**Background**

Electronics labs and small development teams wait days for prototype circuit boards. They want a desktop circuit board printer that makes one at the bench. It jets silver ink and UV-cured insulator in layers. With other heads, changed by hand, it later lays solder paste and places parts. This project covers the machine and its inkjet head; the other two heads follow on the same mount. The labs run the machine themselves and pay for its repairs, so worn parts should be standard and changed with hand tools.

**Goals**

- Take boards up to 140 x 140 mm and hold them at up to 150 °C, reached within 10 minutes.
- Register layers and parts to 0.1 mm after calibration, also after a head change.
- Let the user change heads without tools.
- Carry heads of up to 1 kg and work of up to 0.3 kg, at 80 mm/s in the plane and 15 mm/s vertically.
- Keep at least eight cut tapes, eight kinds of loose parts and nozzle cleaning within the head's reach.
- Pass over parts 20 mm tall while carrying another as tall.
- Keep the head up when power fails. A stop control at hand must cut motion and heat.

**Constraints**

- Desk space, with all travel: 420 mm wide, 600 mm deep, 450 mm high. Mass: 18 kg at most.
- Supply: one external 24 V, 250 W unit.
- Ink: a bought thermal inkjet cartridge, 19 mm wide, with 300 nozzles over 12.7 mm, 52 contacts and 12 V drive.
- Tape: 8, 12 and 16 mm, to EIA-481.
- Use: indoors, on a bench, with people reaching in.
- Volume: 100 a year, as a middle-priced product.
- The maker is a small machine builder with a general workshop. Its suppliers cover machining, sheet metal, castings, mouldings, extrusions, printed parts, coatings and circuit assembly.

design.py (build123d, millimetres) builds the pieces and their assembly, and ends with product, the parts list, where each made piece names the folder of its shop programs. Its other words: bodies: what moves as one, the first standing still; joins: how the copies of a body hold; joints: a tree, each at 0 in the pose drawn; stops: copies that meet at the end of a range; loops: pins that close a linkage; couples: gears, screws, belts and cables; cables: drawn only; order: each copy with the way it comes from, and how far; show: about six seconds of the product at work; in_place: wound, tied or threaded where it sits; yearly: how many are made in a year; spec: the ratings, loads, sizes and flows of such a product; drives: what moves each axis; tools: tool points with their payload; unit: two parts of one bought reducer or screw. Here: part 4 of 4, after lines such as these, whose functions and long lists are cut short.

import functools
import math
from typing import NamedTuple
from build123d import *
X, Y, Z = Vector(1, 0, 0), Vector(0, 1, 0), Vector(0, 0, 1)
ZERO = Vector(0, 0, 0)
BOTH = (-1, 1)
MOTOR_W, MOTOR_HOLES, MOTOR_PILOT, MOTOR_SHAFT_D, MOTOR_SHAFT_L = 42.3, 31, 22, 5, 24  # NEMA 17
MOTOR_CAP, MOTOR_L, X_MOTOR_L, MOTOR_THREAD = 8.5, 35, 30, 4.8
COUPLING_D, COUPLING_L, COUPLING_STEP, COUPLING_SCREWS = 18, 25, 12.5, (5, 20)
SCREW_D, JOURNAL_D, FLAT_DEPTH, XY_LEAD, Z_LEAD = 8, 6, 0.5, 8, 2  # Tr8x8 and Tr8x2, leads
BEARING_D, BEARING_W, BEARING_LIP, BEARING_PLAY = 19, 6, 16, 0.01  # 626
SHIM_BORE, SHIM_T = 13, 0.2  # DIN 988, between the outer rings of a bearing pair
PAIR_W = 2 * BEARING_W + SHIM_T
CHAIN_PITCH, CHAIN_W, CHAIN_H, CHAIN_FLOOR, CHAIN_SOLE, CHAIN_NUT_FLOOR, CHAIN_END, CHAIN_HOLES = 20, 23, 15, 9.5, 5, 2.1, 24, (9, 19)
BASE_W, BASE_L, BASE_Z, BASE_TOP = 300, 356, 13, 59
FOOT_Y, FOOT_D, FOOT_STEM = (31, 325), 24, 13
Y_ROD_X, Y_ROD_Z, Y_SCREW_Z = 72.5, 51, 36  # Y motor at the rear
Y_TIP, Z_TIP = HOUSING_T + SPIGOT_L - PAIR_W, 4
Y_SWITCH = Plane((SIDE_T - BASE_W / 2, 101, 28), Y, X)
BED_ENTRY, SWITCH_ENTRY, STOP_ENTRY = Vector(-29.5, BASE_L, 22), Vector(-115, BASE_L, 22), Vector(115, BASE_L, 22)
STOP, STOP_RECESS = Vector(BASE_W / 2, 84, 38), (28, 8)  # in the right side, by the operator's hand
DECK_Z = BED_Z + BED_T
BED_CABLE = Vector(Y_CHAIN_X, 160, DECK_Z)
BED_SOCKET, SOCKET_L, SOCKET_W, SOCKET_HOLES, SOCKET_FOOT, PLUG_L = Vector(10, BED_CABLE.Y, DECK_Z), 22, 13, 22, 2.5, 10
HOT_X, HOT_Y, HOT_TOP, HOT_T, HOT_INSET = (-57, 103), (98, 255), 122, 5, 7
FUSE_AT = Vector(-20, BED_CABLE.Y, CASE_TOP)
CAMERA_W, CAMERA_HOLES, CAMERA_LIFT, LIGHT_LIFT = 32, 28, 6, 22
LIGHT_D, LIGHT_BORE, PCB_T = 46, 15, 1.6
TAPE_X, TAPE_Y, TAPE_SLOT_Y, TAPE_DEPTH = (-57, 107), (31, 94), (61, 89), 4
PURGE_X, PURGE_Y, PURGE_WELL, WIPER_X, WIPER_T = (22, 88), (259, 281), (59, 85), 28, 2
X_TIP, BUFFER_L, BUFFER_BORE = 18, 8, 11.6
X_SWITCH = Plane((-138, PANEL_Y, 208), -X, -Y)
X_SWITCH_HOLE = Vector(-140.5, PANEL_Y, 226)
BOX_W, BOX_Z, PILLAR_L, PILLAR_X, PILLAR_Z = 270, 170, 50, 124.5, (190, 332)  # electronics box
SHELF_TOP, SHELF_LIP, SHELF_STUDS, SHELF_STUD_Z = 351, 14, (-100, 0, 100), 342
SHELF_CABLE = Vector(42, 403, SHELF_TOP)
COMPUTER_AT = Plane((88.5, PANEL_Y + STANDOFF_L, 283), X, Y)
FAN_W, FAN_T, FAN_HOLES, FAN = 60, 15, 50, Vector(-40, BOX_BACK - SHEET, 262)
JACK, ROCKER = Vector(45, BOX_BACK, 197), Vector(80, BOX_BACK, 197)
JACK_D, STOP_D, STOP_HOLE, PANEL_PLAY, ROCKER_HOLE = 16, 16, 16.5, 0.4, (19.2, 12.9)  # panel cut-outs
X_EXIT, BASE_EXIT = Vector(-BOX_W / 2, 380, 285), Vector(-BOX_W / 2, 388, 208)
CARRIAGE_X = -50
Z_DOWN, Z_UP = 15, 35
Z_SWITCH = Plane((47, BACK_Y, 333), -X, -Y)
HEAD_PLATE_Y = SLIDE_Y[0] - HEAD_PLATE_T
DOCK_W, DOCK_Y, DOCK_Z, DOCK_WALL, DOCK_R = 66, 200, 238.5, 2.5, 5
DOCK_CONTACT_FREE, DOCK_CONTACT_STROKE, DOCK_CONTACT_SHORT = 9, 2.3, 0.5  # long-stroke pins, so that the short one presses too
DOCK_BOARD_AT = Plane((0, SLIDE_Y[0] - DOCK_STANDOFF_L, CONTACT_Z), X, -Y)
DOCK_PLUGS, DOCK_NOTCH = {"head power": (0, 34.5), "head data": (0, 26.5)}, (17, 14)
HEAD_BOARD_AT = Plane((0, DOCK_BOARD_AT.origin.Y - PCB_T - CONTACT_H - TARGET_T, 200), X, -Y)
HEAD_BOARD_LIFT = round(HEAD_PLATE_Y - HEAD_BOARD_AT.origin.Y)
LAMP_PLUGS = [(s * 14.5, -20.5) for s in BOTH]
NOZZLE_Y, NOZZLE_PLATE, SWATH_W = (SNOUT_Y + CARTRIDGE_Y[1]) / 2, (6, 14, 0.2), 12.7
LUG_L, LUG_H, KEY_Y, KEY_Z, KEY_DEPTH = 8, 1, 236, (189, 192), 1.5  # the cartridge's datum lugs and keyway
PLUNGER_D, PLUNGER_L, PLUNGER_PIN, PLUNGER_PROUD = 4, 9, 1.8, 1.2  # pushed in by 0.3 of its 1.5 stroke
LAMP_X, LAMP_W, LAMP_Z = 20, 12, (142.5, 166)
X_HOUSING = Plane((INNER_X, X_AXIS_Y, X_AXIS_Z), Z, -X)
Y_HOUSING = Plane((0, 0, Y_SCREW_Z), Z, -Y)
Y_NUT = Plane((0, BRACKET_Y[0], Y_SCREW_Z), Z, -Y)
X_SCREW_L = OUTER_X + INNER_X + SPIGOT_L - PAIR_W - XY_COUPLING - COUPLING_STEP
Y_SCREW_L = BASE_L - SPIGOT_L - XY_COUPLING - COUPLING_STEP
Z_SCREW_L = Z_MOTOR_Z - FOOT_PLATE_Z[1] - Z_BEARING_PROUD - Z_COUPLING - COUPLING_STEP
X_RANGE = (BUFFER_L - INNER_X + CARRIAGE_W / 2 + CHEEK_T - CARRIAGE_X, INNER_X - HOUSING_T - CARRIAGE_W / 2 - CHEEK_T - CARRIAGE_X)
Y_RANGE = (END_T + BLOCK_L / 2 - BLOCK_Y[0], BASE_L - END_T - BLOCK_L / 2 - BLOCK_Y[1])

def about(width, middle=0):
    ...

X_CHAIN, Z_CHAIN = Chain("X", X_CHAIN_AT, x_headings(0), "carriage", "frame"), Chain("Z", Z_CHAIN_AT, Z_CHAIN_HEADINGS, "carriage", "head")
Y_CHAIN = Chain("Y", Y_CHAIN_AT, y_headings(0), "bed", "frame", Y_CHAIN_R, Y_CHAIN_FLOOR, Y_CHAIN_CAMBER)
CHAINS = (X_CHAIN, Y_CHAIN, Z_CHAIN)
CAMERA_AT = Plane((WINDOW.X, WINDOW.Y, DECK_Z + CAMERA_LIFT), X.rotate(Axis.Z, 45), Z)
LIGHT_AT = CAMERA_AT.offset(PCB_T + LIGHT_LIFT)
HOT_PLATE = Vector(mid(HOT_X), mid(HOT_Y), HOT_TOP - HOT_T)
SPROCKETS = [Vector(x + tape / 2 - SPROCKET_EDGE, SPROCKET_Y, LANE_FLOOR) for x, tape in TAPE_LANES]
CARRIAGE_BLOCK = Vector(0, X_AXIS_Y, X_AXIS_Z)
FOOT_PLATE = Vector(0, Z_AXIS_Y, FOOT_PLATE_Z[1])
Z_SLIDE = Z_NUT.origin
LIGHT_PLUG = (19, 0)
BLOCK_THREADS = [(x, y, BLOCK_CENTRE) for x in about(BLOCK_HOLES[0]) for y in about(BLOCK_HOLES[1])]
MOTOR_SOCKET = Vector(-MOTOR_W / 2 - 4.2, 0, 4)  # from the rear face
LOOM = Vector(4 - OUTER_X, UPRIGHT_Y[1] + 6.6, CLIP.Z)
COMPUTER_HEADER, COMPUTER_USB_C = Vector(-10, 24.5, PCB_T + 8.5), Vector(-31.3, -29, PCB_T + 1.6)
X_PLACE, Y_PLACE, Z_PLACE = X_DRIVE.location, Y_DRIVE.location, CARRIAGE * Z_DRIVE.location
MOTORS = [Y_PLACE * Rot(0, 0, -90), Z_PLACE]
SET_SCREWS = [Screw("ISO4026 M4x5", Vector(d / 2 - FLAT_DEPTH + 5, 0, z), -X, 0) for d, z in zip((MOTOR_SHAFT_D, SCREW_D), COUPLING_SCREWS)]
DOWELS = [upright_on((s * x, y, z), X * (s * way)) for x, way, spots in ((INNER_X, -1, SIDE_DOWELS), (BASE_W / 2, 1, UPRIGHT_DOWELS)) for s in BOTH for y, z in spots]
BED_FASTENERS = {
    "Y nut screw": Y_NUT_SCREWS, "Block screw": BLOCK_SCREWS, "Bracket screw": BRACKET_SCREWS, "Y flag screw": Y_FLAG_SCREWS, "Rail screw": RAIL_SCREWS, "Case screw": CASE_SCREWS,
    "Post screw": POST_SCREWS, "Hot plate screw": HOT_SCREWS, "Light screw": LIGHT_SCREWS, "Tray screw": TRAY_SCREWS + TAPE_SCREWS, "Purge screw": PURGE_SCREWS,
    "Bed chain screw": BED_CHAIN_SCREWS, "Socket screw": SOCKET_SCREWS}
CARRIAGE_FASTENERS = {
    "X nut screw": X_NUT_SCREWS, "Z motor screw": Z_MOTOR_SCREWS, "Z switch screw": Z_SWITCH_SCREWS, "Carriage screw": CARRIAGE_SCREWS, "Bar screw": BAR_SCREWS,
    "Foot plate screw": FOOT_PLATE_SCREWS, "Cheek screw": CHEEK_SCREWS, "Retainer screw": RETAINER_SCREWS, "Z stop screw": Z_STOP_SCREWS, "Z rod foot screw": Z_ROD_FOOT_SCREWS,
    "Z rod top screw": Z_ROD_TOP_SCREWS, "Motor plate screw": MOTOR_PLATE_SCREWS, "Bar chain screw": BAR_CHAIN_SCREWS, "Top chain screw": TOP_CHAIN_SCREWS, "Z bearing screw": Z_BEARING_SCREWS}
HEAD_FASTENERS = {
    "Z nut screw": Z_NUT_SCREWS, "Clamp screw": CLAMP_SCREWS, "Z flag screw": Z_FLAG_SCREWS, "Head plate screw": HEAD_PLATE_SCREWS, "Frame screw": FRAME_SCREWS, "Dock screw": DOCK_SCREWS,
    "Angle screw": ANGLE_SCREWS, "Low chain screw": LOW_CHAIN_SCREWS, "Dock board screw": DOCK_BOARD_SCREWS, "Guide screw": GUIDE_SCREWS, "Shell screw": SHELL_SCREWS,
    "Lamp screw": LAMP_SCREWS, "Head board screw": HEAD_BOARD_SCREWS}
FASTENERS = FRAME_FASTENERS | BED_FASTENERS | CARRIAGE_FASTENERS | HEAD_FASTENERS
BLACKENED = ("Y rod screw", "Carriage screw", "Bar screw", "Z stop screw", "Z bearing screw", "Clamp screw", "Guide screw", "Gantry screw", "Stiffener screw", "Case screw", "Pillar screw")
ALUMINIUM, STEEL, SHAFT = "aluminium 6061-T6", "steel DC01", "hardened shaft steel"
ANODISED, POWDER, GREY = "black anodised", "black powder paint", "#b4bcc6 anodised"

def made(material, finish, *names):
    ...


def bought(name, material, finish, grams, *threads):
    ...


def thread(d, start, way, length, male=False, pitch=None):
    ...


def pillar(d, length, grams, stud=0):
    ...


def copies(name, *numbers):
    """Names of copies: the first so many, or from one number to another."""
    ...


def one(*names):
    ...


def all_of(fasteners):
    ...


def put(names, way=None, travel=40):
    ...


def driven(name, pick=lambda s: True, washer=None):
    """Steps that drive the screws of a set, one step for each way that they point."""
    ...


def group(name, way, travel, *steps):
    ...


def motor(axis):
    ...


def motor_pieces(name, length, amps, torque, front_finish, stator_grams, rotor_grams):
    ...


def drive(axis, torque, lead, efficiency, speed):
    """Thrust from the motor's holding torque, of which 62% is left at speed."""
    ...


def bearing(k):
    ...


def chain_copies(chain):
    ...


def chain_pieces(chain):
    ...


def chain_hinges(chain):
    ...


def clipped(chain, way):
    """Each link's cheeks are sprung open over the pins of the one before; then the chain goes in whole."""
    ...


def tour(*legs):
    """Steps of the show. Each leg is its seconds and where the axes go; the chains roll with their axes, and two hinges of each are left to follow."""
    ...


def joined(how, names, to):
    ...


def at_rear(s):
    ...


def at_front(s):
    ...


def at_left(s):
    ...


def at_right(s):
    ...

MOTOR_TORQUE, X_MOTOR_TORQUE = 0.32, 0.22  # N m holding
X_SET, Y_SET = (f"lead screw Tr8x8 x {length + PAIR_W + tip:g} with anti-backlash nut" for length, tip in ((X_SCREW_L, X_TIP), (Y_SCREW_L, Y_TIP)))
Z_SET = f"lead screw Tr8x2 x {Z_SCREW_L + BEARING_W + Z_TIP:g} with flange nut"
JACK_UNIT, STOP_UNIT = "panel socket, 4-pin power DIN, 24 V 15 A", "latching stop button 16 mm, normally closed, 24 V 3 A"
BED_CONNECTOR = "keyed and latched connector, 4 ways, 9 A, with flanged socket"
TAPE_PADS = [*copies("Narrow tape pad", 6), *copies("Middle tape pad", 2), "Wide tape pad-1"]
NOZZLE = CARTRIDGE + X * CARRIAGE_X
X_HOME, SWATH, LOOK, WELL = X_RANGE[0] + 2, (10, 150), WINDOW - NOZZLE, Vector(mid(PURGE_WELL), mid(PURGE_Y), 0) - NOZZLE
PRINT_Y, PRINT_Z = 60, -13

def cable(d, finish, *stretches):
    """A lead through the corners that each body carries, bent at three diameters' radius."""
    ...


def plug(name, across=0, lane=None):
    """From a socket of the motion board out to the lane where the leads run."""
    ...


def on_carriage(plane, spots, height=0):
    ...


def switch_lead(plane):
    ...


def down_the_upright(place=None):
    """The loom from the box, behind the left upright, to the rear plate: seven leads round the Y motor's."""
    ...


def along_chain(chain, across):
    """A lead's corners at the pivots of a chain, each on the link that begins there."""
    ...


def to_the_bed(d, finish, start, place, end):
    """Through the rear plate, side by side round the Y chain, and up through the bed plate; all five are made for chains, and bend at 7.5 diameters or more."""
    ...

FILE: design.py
def socket_pin(way, y, z):
    """From a pin of the bed socket (-1) or of the heater's plug (1), straight out."""
    pin = BED_SOCKET + (way * SOCKET_L / 2 + PLUG_L * (way > 0), y * 2.1, SOCKET_W / 2 + z * 2.1)
    return [pin, pin + X * (way * 10)]


def mat_lead(d, finish, y, z):
    """From the heater's plug in a loop of slack to the mat."""
    pin, end = socket_pin(1, y, z)[0], FUSE_AT + (z * 3, y * 2.1, 0)
    return cable(d, finish, ("bed", [pin, pin + X * (30 - y * 2.1), (pin.X + 30 - y * 2.1, pin.Y + 50 - y * 4.2, pin.Z + 8), (end.X, pin.Y + 50 - y * 4.2, pin.Z + 14), (end.X, end.Y, pin.Z + 18), end]))


def through_x_chain(name, level, place):
    """From a socket up through the shelf, round the X chain and out of its first bracket; level is the lead's height in it."""
    links = along_chain(X_CHAIN, -level)
    first, last = links[0][1][0], links[-1][1][0]
    rise = Vector(SHELF_CABLE.X + place, SHELF_CABLE.Y, last.Z)
    return [("frame", [*plug(name), (rise.X, rise.Y, SHELF_TOP - 22), rise, last + X * (CHAIN_END + 2)]), *links[::-1], ("carriage", [first + X * CHAIN_END])], first + X * (CHAIN_END + 18)


def to_the_dock(name, level, place, across, high):
    (way, out), links = through_x_chain(name, level, place), along_chain(Z_CHAIN, across)
    first, last, end = links[0][1][0], links[-1][1][0], on_carriage(DOCK_BOARD_AT, [DOCK_PLUGS[name]], PCB_T)[0]
    lane, wall = HEAD_PLATE_Y - 9, CARRIAGE_X + DOCK_W / 2 - 8
    return cable(4, "white rubber", *way, ("carriage", [(first.X, out.Y, out.Z), first + Y * (CHAIN_END + 6)]), *links,
                 ("head", [last + Y * (CHAIN_END - 4), (last.X, lane, high), (wall, lane, high), (wall, lane - 30, end.Z), (end.X, lane - 30, end.Z), end]))


LANE, POWER_PLUG_H, BLACK, RED = 391, 10, "black rubber", "red rubber"
JACK_PINS, ROCKER_PINS = [JACK + (s * 3, -20, 0) for s in BOTH], [ROCKER + (s * 3, -17.1, 0) for s in BOTH]
STOP_PINS = STOP - X * 28
HEADER_PINS, USB_C = COMPUTER_AT.from_local_coords(COMPUTER_HEADER - X * 18), COMPUTER_AT.from_local_coords(COMPUTER_USB_C)
SOCKET_END = MOTOR_SOCKET + (2, 0, 3.5)
X_SOCKET, Y_SOCKET = (X_PLACE * Pos(SOCKET_END - Z * X_MOTOR_L)).position, (MOTORS[0] * Pos(SOCKET_END - Z * MOTOR_L)).position
Z_SOCKET = (Z_PLACE * Pos(SOCKET_END.X, 0, MOTOR_SOCKET.Z - MOTOR_L)).position + X * 8
LIGHT_END, CAMERA_END = LIGHT_AT.from_local_coords((*LIGHT_PLUG, 0)), CAMERA_AT.from_local_coords((13, 0, PCB_T))
(Z_MOTOR_WAY, Z_MOTOR_OUT), (Z_SWITCH_WAY, Z_SWITCH_OUT) = through_x_chain("Z motor", 5.9, 5), through_x_chain("Z switch", -6.3, -3.5)
X_LEAD, Y_LEAD, Z_LEAD_END = switch_lead(X_SWITCH), switch_lead(Y_SWITCH), switch_lead(Z_SWITCH) + X * CARRIAGE_X
CABLES = [
    cable(2.5, RED, ("frame", [JACK_PINS[1], JACK_PINS[1] - Y * 10, ROCKER_PINS[0] - Y * 13, ROCKER_PINS[0]])),
    cable(2.5, RED, ("frame", [ROCKER_PINS[1], ROCKER_PINS[1] - Y * 16, ROCKER_PINS[1] + (0, -16, -18), (25, LANE - 6, 179), *plug("supply", -2.5, LANE + 3)[::-1]])),
    cable(2.5, BLACK, ("frame", [JACK_PINS[0], JACK_PINS[0] - Y * 10, (22, LANE - 7, 190), *plug("supply", 2.5)[::-1]])),
    cable(2.5, BLACK, ("frame", [*plug("stop", lane=LANE + 3), (-90, LANE + 3, BASE_EXIT.Z + 6), *down_the_upright(6), (-60, LOOM.Y + 8, 12), (60, LOOM.Y + 8, 12), STOP_ENTRY + Y * 18, STOP_ENTRY - Y * 26,
                                 (STOP_ENTRY.X, 280, BASE_Z + 2), (STOP_PINS.X - 12, STOP.Y + 40, BASE_Z + 2), STOP_PINS - X * 12, STOP_PINS])),
    cable(3, BLACK, ("frame", [*plug("computer"), (HEADER_PINS.X, LANE, HEADER_PINS.Z), HEADER_PINS])),
    *(cable(1.2, colour, ("frame", [*plug("fan", s, FAN.Y - 8 + s), FAN + (-FAN_W / 2 - 12, s - 8, s - 18), FAN + (-FAN_W / 2, s - 8, s - 18)])) for s, colour in zip(BOTH, (BLACK, RED))),
    cable(3.5, BLACK, ("frame", [*plug("X motor"), X_EXIT + (22, 0, 2), X_EXIT + (-12, 0, 2), X_SOCKET + (21, 6.5, 0), X_SOCKET + X * 10, X_SOCKET])),
    cable(2.5, BLACK, ("frame", [*plug("X switch", lane=LANE - 6), X_EXIT + (24, 0, -3), X_EXIT + (-12, 0, -3), X_SWITCH_HOLE + (-2, 14, 0), X_SWITCH_HOLE - Y * 7, X_LEAD])),
    cable(3.5, BLACK, ("frame", [*plug("Y motor"), (-96, LANE - 5, BASE_EXIT.Z + 2), *down_the_upright(), (-85, LOOM.Y + 1, 26), (-55, LOOM.Y, Y_SCREW_Z), (Y_SOCKET.X, LOOM.Y, Y_SCREW_Z), Y_SOCKET])),
    cable(2.5, BLACK, ("frame", [*plug("Y switch"), *down_the_upright(0), (SWITCH_ENTRY.X, LOOM.Y + 1, SWITCH_ENTRY.Z), SWITCH_ENTRY - Y * 26, (Y_LEAD.X, 280, BASE_Z + 2), (Y_LEAD.X, Y_LEAD.Y, BASE_Z + 2), Y_LEAD])),
    *(to_the_bed(2.4, RED, plug("heater", s * 2.5, LANE + 4 + s * 1.3), place, socket_pin(-1, s, -1)[::-1]) for place, s in enumerate(BOTH)),
    to_the_bed(2, BLACK, plug("bed", -2), 2, socket_pin(-1, 0, 1)[::-1]),
    to_the_bed(2, BLACK, plug("bed", 2), 3, [(BED_CABLE.X - 8, HOT_Y[0] - 6, DECK_Z + 16), (LIGHT_END.X, LIGHT_END.Y, DECK_Z + 18), LIGHT_END]),
    to_the_bed(2.4, BLACK, [USB_C, USB_C + Z * 22, (USB_C.X + 10, LANE + 2, USB_C.Z + 22), (USB_C.X + 10, LANE + 2, 226), (-85, LANE + 2, 222)], 4, [CAMERA_END + (20, 20, 11), CAMERA_END + Z * 11, CAMERA_END]),
    *(mat_lead(2.4, "white silicone", s, -1) for s in BOTH), mat_lead(2, "white silicone", 0, 1),
    cable(3.5, BLACK, *Z_MOTOR_WAY, ("carriage", [Z_MOTOR_OUT, (Z_SOCKET.X + 34, Z_MOTOR_OUT.Y, Z_SOCKET.Z), Z_SOCKET + X * 18, Z_SOCKET])),
    cable(2.5, BLACK, *Z_SWITCH_WAY, ("carriage", [Z_SWITCH_OUT, Z_LEAD_END + (0, 20, 8), Z_LEAD_END + Z * 8, Z_LEAD_END])),
    to_the_dock("head power", -2.5, -1, -2.3, 264),
    to_the_dock("head data", 1.8, 2, 2.3, 259),
    *(cable(1.6, BLACK, ("head", [(end.X + math.copysign(2, x), end.Y - 13, LAMP_Z[1]), end + (math.copysign(2, x), -13, 0), end])) for (x, _), end in zip(LAMP_PLUGS, on_carriage(HEAD_BOARD_AT, LAMP_PLUGS, PCB_T))),
]

product = {
    "name": "Desktop PCB printer",
    "yearly": 100,
    "pieces": {
        **made(ALUMINIUM, ANODISED, "Front plate", "Rear plate", "Left side", "Right side", "Beam", "Bearing housing", "Nut bracket", "Bed plate", "Rail", "Left upright", "Right upright",
               "Carriage block", "Carriage plate", "Top bar", "Foot plate", "Z slide", "Head plate", "Head guide", "Dock frame"),
        **made(ALUMINIUM, "aluminium", "Hot plate"),
        **made("aluminium 5052-H32", ANODISED, "Floor", "Bed housing", "Box cover"),
        **made(STEEL, POWDER, "Left stiffener", "Right stiffener", "Back panel", "Chain shelf", "Motor plate", "Cheek", "Retainer", "Z flag", "Chain angle"),
        **made(STEEL, "blackened steel", "Head back"),
        **made(SHAFT, "steel", "X rod", "Y rod", "Z rod"),
        **made("free-cutting steel 11SMnPb30", "zinc steel", "Y flag"),
        **made("PPSU", "black plastic", "Post"),
        **made("acetal (POM)", "black plastic", "Bushing spacer"),
        **made("acrylic", "clear", "Window"),
        **made("silicone", "white rubber", "Wiper"),
        **made("felt", "white felt", "Purge pad"),
        **{f"{name} tape pad": bought(f"self-adhesive silicone sponge strip {tape - 1} x {TAPE_DEPTH}, soft, for 200 C", "silicone sponge", "black rubber", tape / 20)
           for name, tape in (("Narrow", 8), ("Middle", 12), ("Wide", 16))},
        **made(ALUMINIUM, GREY, "Part tray", "Tape tray", "Tape cover A", "Tape cover B", "Tape cover C", "Tape cover D"),
        **made(ALUMINIUM, "#1f4f9a anodised", "Purge station"),
        **made("PA12", "black plastic", "Dock cover", "Head shell"),
        **made("FR4", "green plastic", "Motion board", "Dock board", "Head board"),
        **made("FR4", "white plastic", "Light ring"),
        **motor_pieces("Motor", MOTOR_L, 1.5, MOTOR_TORQUE, "aluminium", 125, 55),
        **motor_pieces("Short motor", X_MOTOR_L, 1.2, X_MOTOR_TORQUE, "black paint", 90, 42),
        "Coupling": bought("rigid shaft coupling 18 x 25, bores 5 and 8", "aluminium", "aluminium", 14,
                           *(thread(4, (COUPLING_D / 2, 0, z), -X, (COUPLING_D - d) / 2) for z, d in zip(COUPLING_SCREWS, (MOTOR_SHAFT_D, SCREW_D)))),
        "X lead screw": bought(X_SET, "stainless steel", "steel", 95, thread(6, Z * (X_SCREW_L + PAIR_W + X_TIP), -Z, X_TIP + 1.5, True)),
        "Y lead screw": bought(Y_SET, "stainless steel", "steel", 105, thread(6, Z * (Y_SCREW_L + PAIR_W + Y_TIP), -Z, Y_TIP + 1.5, True)),
        "Z lead screw": bought(Z_SET, "stainless steel", "steel", 52, thread(6, Z * (Z_SCREW_L + BEARING_W + Z_TIP), -Z, Z_TIP + 1.5, True)),
        "X nut": bought(X_SET, "brass", "brass", 17),
        "Y nut": bought(Y_SET, "brass", "brass", 17),
        "Z nut": bought(Z_SET, "acetal", "black plastic", 3),
        "Bearing inner ring": {"bought": "BEARING 626"},

        "Bearing outer ring": {"bought": "BEARING 626"},
        "Bearing shim": bought(f"shim ring DIN 988 {SHIM_BORE} x {BEARING_D} x {SHIM_T}", "steel", "steel", 0.24),
        "Bearing block": bought("linear ball bushing block SC12UU", "aluminium", "aluminium", 100, *(thread(5, at, -Z, 12) for at in BLOCK_THREADS)),
        "X bushing": bought("linear ball bushing LM12UU", "steel", "steel", 40),
        "Z bushing": bought("linear ball bushing LM8UU", "steel", "steel", 16),
        "Buffer": bought("rubber buffer ring 20 x 8 for a 12 mm rod", "rubber", "black rubber", 2),
        "Foot": bought("levelling foot M6, pad 24", "steel", "zinc steel", 22, thread(6, Z * (BASE_Z + FOOT_STEM), -Z, 20.5, True)),
        "Home switch": bought("flat inductive proximity switch 24 V NPN, 18 x 30 x 10", "PBT", "black plastic", 12),
        **chain_pieces(X_CHAIN), **chain_pieces(Y_CHAIN), **chain_pieces(Z_CHAIN),
        "Lead grommet": bought("cable grommet for an 8 mm hole", "rubber", "black rubber", 0.2),
        "Cable tie": bought("cable tie 2.5 x 100", "PA6", "black plastic", 0.1),
        "Small grommet": bought("cable grommet for an 11 mm hole", "rubber", "black rubber", 0.4),
        "Large grommet": bought("cable grommet for a 16 mm hole", "rubber", "black rubber", 0.6),
        "Cable clip": bought("nylon P-clip 10 mm", "PA6", "black plastic", 1),
        "Heater": bought("silicone heater mat 24 V 150 W with thermistor and 172 C thermal fuse", "silicone", "#b5482a rubber", 45),
        "Bed socket": bought(BED_CONNECTOR, "PA6", "white plastic", 4),
        "Heater plug": bought(BED_CONNECTOR, "PA6", "white plastic", 2),
        "Insulation": bought("glass fibre insulating mat, 5.5 mm", "glass fibre felt", "white felt", 18),
        "Camera": bought("USB board camera 32 x 32 with M12 lens, 5 V 1 W", "FR4", "black plastic", 14),
        "Computer": bought("single-board computer Raspberry Pi 4, 5 V 6 W", "FR4", "green plastic", 48),
        "Fan": bought("fan 60 x 15, 24 V 2 W", "PBT", "black plastic", 35),
        "Power jack": bought(JACK_UNIT, "brass", "nickel", 12, thread(JACK_D, ZERO, -Z, 10, True, 1)),
        "Jack nut": bought("panel nut M16x1", "brass", "nickel", 3, thread(JACK_D, ZERO, Z, 3.5, False, 1)),
        "Stop button": bought(STOP_UNIT, "PC", "red plastic", 14, thread(STOP_D, ZERO, -Z, 10, True, 1)),
        "Button nut": bought("panel nut M16x1", "brass", "nickel", 3, thread(STOP_D, ZERO, Z, 3.5, False, 1)),
        "Power switch": bought("snap-in rocker switch 19 x 13, 24 V DC 12 A", "PA6", "black plastic", 4),
        "Cartridge": bought("thermal inkjet cartridge with silver ink, 300 nozzles, 52 contacts, 12 V", "PP", "black plastic", 110),
        "Plunger": bought("spring plunger M4 x 9, stroke 1.5, 4.5 to 12.5 N, with thread lock", "stainless steel", "steel", 0.6, thread(PLUNGER_D, Z * PLUNGER_PROUD, Z, PLUNGER_L, True)),
        "Head pin": bought("hardened locating pin 5 x 16 with tapered nose", "stainless steel", "steel", 1.7),
        "UV lamp": bought("UV LED lamp 395 nm with reflector and heat sink, 24 V 4 W", "aluminium", "aluminium", 26, *(thread(3, Z * z, -Y, 7) for z in about(11))),
        "Dock contacts": bought(f"spring contact block, 22 ways, free height {DOCK_CONTACT_FREE}, stroke {DOCK_CONTACT_STROKE}, one {DOCK_CONTACT_SHORT} short, 2 A, 0.5 N a way", "PBT", "black plastic", 3),
        "Head contacts": bought("contact target block, 22 ways, 2 A", "PBT", "gold", 1),
        "Cartridge contacts": bought("spring contact block, 26 ways, 1 A, 0.35 N a way", "PBT", "black plastic", 3),
        "Cover pillar": pillar(4, PILLAR_L, 15),
        "Camera pillar": pillar(2, CAMERA_LIFT, 0.5, 3),
        "Light pillar": pillar(2, LIGHT_LIFT, 1.8, 5),
        "Foot nut": {"bought": "ISO4032 M6"}, "Bearing nut": {"bought": "ISO4035 M6"}, "Fan nut": {"bought": "ISO4032 M4"}, **{f"{name} nut": {"bought": "ISO4032 M3"} for name in ("Shelf", "X chain", "Y chain", "Z chain")},
        **{f"{name} nut": {"bought": "CLINCH M3"} for name in ("Tray", "Switch", "Angle")}, "Panel nut": {"bought": "CLINCH M4"}, "Stiffener nut": {"bought": "CLINCH M5", "finish": "blackened steel"},
        "Shelf stud": {"bought": "STUD M3x8", "finish": "blackened steel"},
        "Motion standoff": {"bought": "STANDOFF M3x10", "finish": "blackened steel"}, "Computer standoff": {"bought": "STANDOFF M2.5x10", "finish": "blackened steel"},
        "Head standoff": {"bought": f"STANDOFF M3x{HEAD_BOARD_LIFT}"}, "Dock standoff": {"bought": "STANDOFF M3x10"},
        "Insert": {"bought": "INSERT M3x4"}, "Plunger insert": {"bought": "INSERT M4x8"}, "Magnet": {"bought": "MAGNET 10x3"},
        "Gantry dowel": {"bought": "ISO2338 4x10"}, "Sprocket pin": {"bought": "ISO2338 1.5x8"},
        "Set screw": {"bought": SET_SCREWS[0].name, "finish": "blackened steel"},
        **{f"{name} washer": {"bought": "ISO7089 M5", "finish": "blackened steel"} for name in ("Stiffener", "Gantry", "Upright", "Z bearing")}, "Beam washer": {"bought": "ISO7089 M5", "finish": "stainless steel"},
        **{name: {"bought": group[0].name, "finish": "blackened steel" if name in BLACKENED else "stainless steel"} for name, group in FASTENERS.items()},
    },
    "bodies": {
        "frame": one("Front plate", "X chain end", "Y chain end"),
        "bed": [*one("Nut bracket", "Y nut", "Bed plate", "Y flag", "Bed housing", "Hot plate", "Heater", "Insulation", "Camera", "Light ring", "Window", "Part tray", "Tape tray",
                     "Tape cover A", "Tape cover B", "Tape cover C", "Tape cover D", "Purge station", "Wiper", "Purge pad", "Y chain start", "Bed socket", "Heater plug"),
                "Small grommet-4", "Cable tie-3", *copies("Tray nut", 8), *copies("Y chain nut", 2), *copies("Sprocket pin", len(SPROCKETS)), *TAPE_PADS,
                *(copy for name in ("Bearing block", "Rail", "Post", "Camera pillar", "Light pillar") for copy in copies(name, 4)), *all_of(BED_FASTENERS)],
        "carriage": [*one("Carriage block", "Carriage plate", "Top bar", "Foot plate", "Motor plate", "Cheek", "Retainer", "X nut", "X chain start", "Z chain start"),
                     *motor("z")[:3], "Bearing outer ring-5", *copies("Z bearing washer", 2), "Home switch-3",
                     *copies("X bushing", 4), *copies("Bushing spacer", 2), *copies("Z chain nut", 2), *copies("Z rod", 2), *all_of(CARRIAGE_FASTENERS)],
        "head": [*one("Z slide", "Z nut", "Z flag", "Head plate", "Dock frame", "Dock board", "Dock contacts", "Dock cover", "Chain angle", "Z chain end", "Head shell", "Head back", "Head board",
                      "Head contacts", "Cartridge"), *copies("Plunger", 3), *copies("Plunger insert", 3), *(copy for name in ("Head guide", "Head pin", "Angle nut", "UV lamp", "Cartridge contacts") for copy in copies(name, 2)),
                 *(copy for name in ("Z bushing", "Magnet", "Dock standoff", "Insert", "Head standoff") for copy in copies(name, 4)), *all_of(HEAD_FASTENERS)],
        "x screw": ["X lead screw-1", "Short motor rotor-1", "Coupling-1", "Bearing nut-1", *copies("Set screw", 1, 2), *copies("Bearing inner ring", 1, 2)],
        "y screw": ["Y lead screw-1", "Motor rotor-1", "Coupling-2", "Bearing nut-2", *copies("Set screw", 3, 4), *copies("Bearing inner ring", 3, 4)],
        "z screw": ["Z lead screw-1", "Motor rotor-2", "Coupling-3", "Bearing nut-3", *copies("Set screw", 5, 6), "Bearing inner ring-5"],
        **{body: [copy] for chain in CHAINS for body, copy in zip(chain.bodies, chain_copies(chain)[1:])},
    },
    "joins": [
        *joined("press", copies("Tray nut", 8), "Bed housing-1"), *joined("press", copies("Stiffener nut", 3), "Left stiffener-1"), *joined("press", copies("Stiffener nut", 4, 6), "Right stiffener-1"),
        *joined("press", copies("Panel nut", 4) + copies("Switch nut", 2) + copies("Shelf stud", 3) + copies("Motion standoff", 6) + copies("Computer standoff", 4), "Back panel-1"),
        *joined("press", copies("Head standoff", 4), "Head back-1"), *joined("press", copies("Angle nut", 2), "Chain angle-1"), *joined("press", copies("Dock standoff", 4), "Head plate-1"),
        *([f"Gantry dowel-{k + 1}", one("Left side", "Right side", "Left upright", "Right upright")[k // 2], "press"] for k in range(len(DOWELS))),
        *joined("glue", copies("Sprocket pin", len(SPROCKETS)) + TAPE_PADS, "Tape tray-1"),
        *joined("press", copies("Insert", 4) + copies("Plunger insert", 3), "Head shell-1"),  # knurled inserts, melted in with a hot tip
        *joined("clamp", copies("Z bushing", 4), "Z slide-1"),
        *([f"Bearing nut-{k}", f"{axis} lead screw-1", "glue"] for k, axis in enumerate("XYZ", 1)),  # medium thread locker; the set screws and the other screws in metal get it too, unlisted
        *joined("press", copies("Small grommet", 3), "Rear plate-1"), ["Small grommet-4", "Bed plate-1", "press"],
        ["Lead grommet-1", "Back panel-1", "snap"], ["Large grommet-1", "Chain shelf-1", "snap"], *joined("snap", copies("Large grommet", 2, 3), "Box cover-1"),
        ["Buffer-1", "X rod-1", "press"], ["Buffer-2", "X rod-2", "press"],
        ["Heater-1", "Hot plate-1", "glue"], ["Insulation-1", "Bed housing-1", "glue"], ["Window-1", "Bed housing-1", "glue"], *joined("glue", copies("Magnet", 4) + copies("Head pin", 2), "Head plate-1"),
        ["Wiper-1", "Purge station-1", "press"], ["Purge pad-1", "Purge station-1", "rests"],
        *joined("magnet", copies("Magnet", 4), "Head back-1"),  # the head pulls off its pins by hand, though it is listed with the Z slide
        ["Dock contacts-1", "Dock board-1", "solder"], *joined("solder", ["Head contacts-1", *copies("Cartridge contacts", 2)], "Head board-1"),
        ["Cartridge-1", "Head shell-1", "snap"], ["Power switch-1", "Box cover-1", "snap"],
    ],
    "joints": [
        {"name": "y", "type": "slide", "on": "frame", "moves": "bed", "at": Y_NUT.origin, "axis": Y, "range": Y_RANGE},
        {"name": "x", "type": "slide", "on": "frame", "moves": "carriage", "at": CARRIAGE_BLOCK + X * CARRIAGE_X, "axis": X, "range": X_RANGE},
        {"name": "z", "type": "slide", "on": "carriage", "moves": "head", "at": Z_SLIDE + X * CARRIAGE_X, "axis": Z, "range": (-Z_DOWN, Z_UP)},
        {"name": "y screw", "type": "hinge", "on": "frame", "moves": "y screw", "at": Y_HOUSING.origin, "axis": Y},
        {"name": "x screw", "type": "hinge", "on": "frame", "moves": "x screw", "at": X_HOUSING.origin, "axis": X},
        {"name": "z screw", "type": "hinge", "on": "carriage", "moves": "z screw", "at": FOOT_PLATE + X * CARRIAGE_X, "axis": Z},
        *(hinge for chain in CHAINS for hinge in chain_hinges(chain)),
    ],
    "loops": [{"between": [chain.bodies[-1], chain.to], "at": (chain.frame * chain.places[-1]).position, "axis": chain.plane.z_dir} for chain in CHAINS],
    "stops": [
        {"joint": "y", "at": Y_RANGE[0], "between": ["Bearing block-1", "Front plate-1"]}, {"joint": "y", "at": Y_RANGE[1], "between": ["Bearing block-2", "Rear plate-1"]},
        {"joint": "x", "at": X_RANGE[0], "between": ["Cheek-1", "Buffer-1"]}, {"joint": "x", "at": X_RANGE[1], "between": ["Retainer-1", "Bearing housing-1"]},
        {"joint": "z", "at": -Z_DOWN, "between": ["Z slide-1", "Z stop screw-1"]}, {"joint": "z", "at": Z_UP, "between": ["Z slide-1", "Z stop screw-2"]},
    ],
    "couples": [{"follows": f"{axis} screw", "drive": axis, "ratio": -360 / lead, "between": [f"{axis.upper()} lead screw-1", f"{axis.upper()} nut-1"], "unit": True}
                for axis, lead in (("x", XY_LEAD), ("y", XY_LEAD), ("z", Z_LEAD))],
    # The 2 mm lead locks itself, so the head stays up without power. Z runs at half current: no axis pinches a finger with more than 140 N.
    "drives": [drive("x", X_MOTOR_TORQUE, XY_LEAD, 0.55, 80), drive("y", MOTOR_TORQUE, XY_LEAD, 0.55, 80), drive("z", MOTOR_TORQUE / 2, Z_LEAD, 0.28, 15)],
    "tools": [{"on": "Cartridge-1", "at": NOZZLE, "payload_kg": 1}, {"on": "Hot plate-1", "at": HOT_PLATE + Z * HOT_T, "payload_kg": 0.3}],
    "cables": CABLES,
    "order": [
        put("Rear plate-1"), put(copies("Small grommet", 3), Y, 12),
        *group("left side", -Y, 40, put("Left side-1"), put(copies("Gantry dowel", 1, 2), -X, 12)),
        *group("right side", -Y, 40, put("Right side-1"), put(copies("Gantry dowel", 3, 4), X, 12), put("Stop button-1", X, 35), put("Button nut-1", -X, 35)),
        put("Beam-1, Beam-2", -Y), *driven("Corner screw", at_rear), *driven("Beam screw", at_rear, "Beam washer"),
        put("Home switch-2", X, 15), *driven("Y switch screw"),
        put(copies("Y rod", 2), -Y), *driven("Y rod screw", at_rear), put("Bearing block-2, Bearing block-4", -Y, 180), put("Bearing block-1, Bearing block-3", -Y, 90),
        put(motor("y"), Y), *driven("Y motor screw"), put("Coupling-2", -Y), put("Set screw-3", Z, 10),
        *group("y drive", -Y, 330, put("Y lead screw-1, Y nut-1"), put("Nut bracket-1", Y, 250), *driven("Y nut screw")), put("Set screw-4", Z, 10),
        put("Front plate-1", -Y), *driven("Corner screw", at_front), *driven("Beam screw", at_front, "Beam washer"), *driven("Y rod screw", at_front),
        *group("y bearing", -Y, 30, put("Bearing housing-2"), put(bearing(4), Y, 20), put("Bearing shim-2", Y, 20), put(bearing(3), Y, 20)), *driven("Y housing screw"), put("Bearing nut-2", -Y, 10),
        put("Floor-1", -Z, 10), *driven("Floor screw"),
        *(step for k in range(1, 5) for step in group(f"foot {k}", -Z, 20, put(f"Foot-{k}"), put(f"Foot nut-{k}", Z, 25))),
        *clipped(Y_CHAIN, Z), put(copies("Y chain nut", 3, 4), Z, 8), *driven("Floor chain screw"), {"put": copies("Y chain nut", 2), "path": [Z * -16, X * 20, Z * 50]},

        *group("bed", Z, 60, put("Bed plate-1"), put("Small grommet-4", Z, 12), put("Y flag-1", -Z, 10), *driven("Y flag screw"), put(copies("Post", 4), Z, 10), *driven("Post screw"),
               put(copies("Rail", 4), Z, 15), *driven("Rail screw")),
        *driven("Block screw"), *driven("Bracket screw"), *driven("Bed chain screw"), put("Bed socket-1", Z, 15), *driven("Socket screw"),
        put(copies("Camera pillar", 4), Z, 10), put("Camera-1", Z), put(copies("Light pillar", 4), Z), put("Light ring-1", Z), *driven("Light screw"),
        {"put": copies("Cable tie", 3), "in_place": "tied"}, put("Heater plug-1", X, 12),  # the mat's plug is passed through the housing and mated before the two are lowered
        *group("bed housing", Z, 60, put("Bed housing-1"), put(copies("Tray nut", 8), -Z, 45), put("Window-1", Z, 10)), *driven("Case screw"), put("Insulation-1", Z, 20),
        *group("hot plate", Z, 20, put("Hot plate-1"), put("Heater-1", -Z, 15)), *driven("Hot plate screw"),
        *group("tape tray", Z, 20, put("Tape tray-1"), put(copies("Sprocket pin", len(SPROCKETS)) + TAPE_PADS, Z, 10)),
        put("Part tray-1, Purge station-1", Z, 20), put([f"Tape cover {k}-1" for k in "ABCD"], Z, 10), *driven("Tray screw"), *driven("Purge screw"), put("Wiper-1, Purge pad-1", Z, 15),

        *group("left stiffener", -X, 40, put("Left stiffener-1"), put(copies("Stiffener nut", 3), X, 10)),
        *group("right stiffener", X, 40, put("Right stiffener-1"), put(copies("Stiffener nut", 4, 6), -X, 10)), *driven("Stiffener screw", washer="Stiffener washer"),
        *group("left upright", -X, 40, put("Left upright-1"), put(copies("Gantry dowel", 5, 6), X, 12)), *driven("Gantry screw", at_left, "Gantry washer"), *driven("Upright screw", at_left, "Upright washer"),
        put(motor("x"), -X), *driven("X motor screw"), put("Coupling-1", X), put("Set screw-1", -Y, 10),
        put(copies("X rod", 2), X), *driven("X rod screw", at_left), put(copies("Buffer", 2), X, 320),
        *group("carriage", X, 300, put("Carriage block-1"), put(copies("Bushing spacer", 2), X, 50), put(copies("X bushing", 1, 2), -X), put(copies("X bushing", 3, 4), X),
               put("X lead screw-1, X nut-1", X, 130), *driven("X nut screw"), put("Retainer-1", X, 200), *driven("Retainer screw"),
               put("Carriage plate-1", -Y, 20), *driven("Carriage screw"), put("Top bar-1", Z, 20), *driven("Bar screw"),
               *group("foot plate", -Z, 20, put("Foot plate-1"), put(bearing(5), Z, 20), *driven("Z bearing screw", washer="Z bearing washer")),
               *driven("Foot plate screw"), put("Cheek-1", -X, 50), *driven("Cheek screw"), put("Home switch-3", -Y, 15), *driven("Z switch screw")),
        put("Set screw-2", -Y, 10),
        *group("right upright", X, 50, put("Right upright-1"), put(copies("Gantry dowel", 7, 8), -X, 12),
               *group("x bearing", -X, 20, put("Bearing housing-1"), put(bearing(2), X, 20), put("Bearing shim-1", X, 20), put(bearing(1), X, 20)), *driven("X housing screw")),
        *driven("Gantry screw", at_right, "Gantry washer"), *driven("Upright screw", at_right, "Upright washer"), *driven("X rod screw", at_right), put("Bearing nut-1", X, 25), *driven("Blanking screw"),

        put(copies("Z rod", 2), Z, 20), *driven("Z rod foot screw"),
        {"group": "z slide", "steps": [put("Z slide-1"), put(copies("Z bushing", 1, 2), -Z, 30), put(copies("Z bushing", 3, 4), Z, 30), *driven("Clamp screw"), put("Z flag-1", Z, 10), *driven("Z flag screw")]},
        put(["@z slide"], Z, 140), *driven("Z stop screw"), put("Z lead screw-1, Z nut-1", Z, 200), *driven("Z nut screw"), put("Bearing nut-3", -Z, 12), put("Coupling-3", Z), put("Set screw-6", -Y, 10),
        *group("z motor", Z, 40, put("Motor plate-1"), put(motor("z"), Z), *driven("Z motor screw")), *driven("Motor plate screw"), *driven("Z rod top screw"), put("Set screw-5", -Y, 10),
        *group("dock", -Y, 30, put("Head plate-1"), put(copies("Dock standoff", 4), Y, 15), put(copies("Head pin", 2) + copies("Magnet", 4), -Y, 15),
               put("Head guide-1", -X, 10), put("Head guide-2", X, 10), *driven("Guide screw"),
               put("Dock frame-1", -Y, 10), *driven("Frame screw")), *driven("Head plate screw"),
        *group("dock board", -Y, 80, put("Dock board-1"), put("Dock contacts-1", -Y, 10)), *driven("Dock board screw"),
        put("Dock cover-1", -Y, 80), *driven("Dock screw"), *group("chain angle", X, 20, put("Chain angle-1"), put(copies("Angle nut", 2), -Z, 10)), *driven("Angle screw"),
        *clipped(Z_CHAIN, X), put(copies("Z chain nut", 2), -Z, 8), *driven("Top chain screw"), *driven("Low chain screw"),

        *group("back panel", Y, 40, put("Back panel-1"), put(copies("Panel nut", 1, 2), X, 10), put(copies("Panel nut", 3, 4), -X, 10),
               put(copies("Shelf stud", 3) + copies("Motion standoff", 6) + copies("Computer standoff", 4), -Y, 15), put(copies("Switch nut", 2), Y, 10),
               put("Lead grommet-1", -Y, 10), put("Home switch-1", -Y, 15), *driven("X switch screw"), put(copies("Cover pillar", 4), Y, 10), *driven("Pillar screw")),
        *driven("Panel screw"), *driven("Tab screw"), put("Motion board-1, Computer-1", Y, 60), *driven("Motion board screw"), *driven("Computer screw"),
        put("Chain shelf-1", Y, 60), put(copies("Shelf nut", 3), Y, 10), put("Large grommet-1", Z, 12), *clipped(X_CHAIN, Z), *driven("Bar chain screw"),
        put(copies("X chain nut", 2), -Y, 8), *driven("Shelf chain screw"),
        put("Cable clip-1", -X, 20), *driven("Clip screw"),
        *group("box cover", Y, 60, put("Box cover-1"), put(copies("Large grommet", 2, 3), -X, 12), put("Fan-1", -Y, 60), *driven("Fan screw"), put(copies("Fan nut", 4), -Y, 10),
               put("Power jack-1, Power switch-1", Y, 25), put("Jack nut-1", -Y, 25)), *driven("Cover screw"),

        *group("inkjet head", -Y, 80, put("Head back-1"), put(copies("Head standoff", 4), Y, 15), put(copies("UV lamp", 2), -Y, 10), *driven("Lamp screw"),
               *group("head board", -Y, 10, put("Head board-1"), put("Head contacts-1", Y, 10), put(copies("Cartridge contacts", 2), -Y, 10)), *driven("Head board screw"),
               *group("head shell", -Y, 70, put("Head shell-1"), put(copies("Insert", 4), Y, 10), put(copies("Plunger insert", 2), X, 20), put("Plunger insert-3", Z, 12)), *driven("Shell screw"),
               {"put": ["Cartridge-1"], "path": [Z * LUG_H, Y * -70]}, put(copies("Plunger", 2), X, 25), put("Plunger-3", Z, 15)),  # the plungers are set on a seated cartridge
    ],
    "show": tour(
        (0.3, {"x": X_HOME}), (0.8, {"x": WELL.X, "y": -WELL.Y}), (0.4, {"z": 0.5 - Z_DOWN}), (0.4, {"x": WIPER_X - 10 - CARRIAGE_X}), (0.2, {"z": -8}),
        (0.6, {"x": SWATH[0], "y": PRINT_Y}), (0.2, {"z": PRINT_Z}), (0.7, {"x": SWATH[1]}), (0.15, {"y": PRINT_Y + SWATH_W}), (0.7, {"x": SWATH[0]}),
        (0.15, {"y": PRINT_Y + 2 * SWATH_W}), (0.7, {"x": SWATH[1]}), (0.6, {"z": 25}), (0.9, {"x": LOOK.X, "y": -LOOK.Y}), (0.9, {"x": 0, "y": 0, "z": 0})),
    "spec": {"grams": 14500, "volts": 24, "watts": 250, "hot": {"Heater-1": 150}},
}
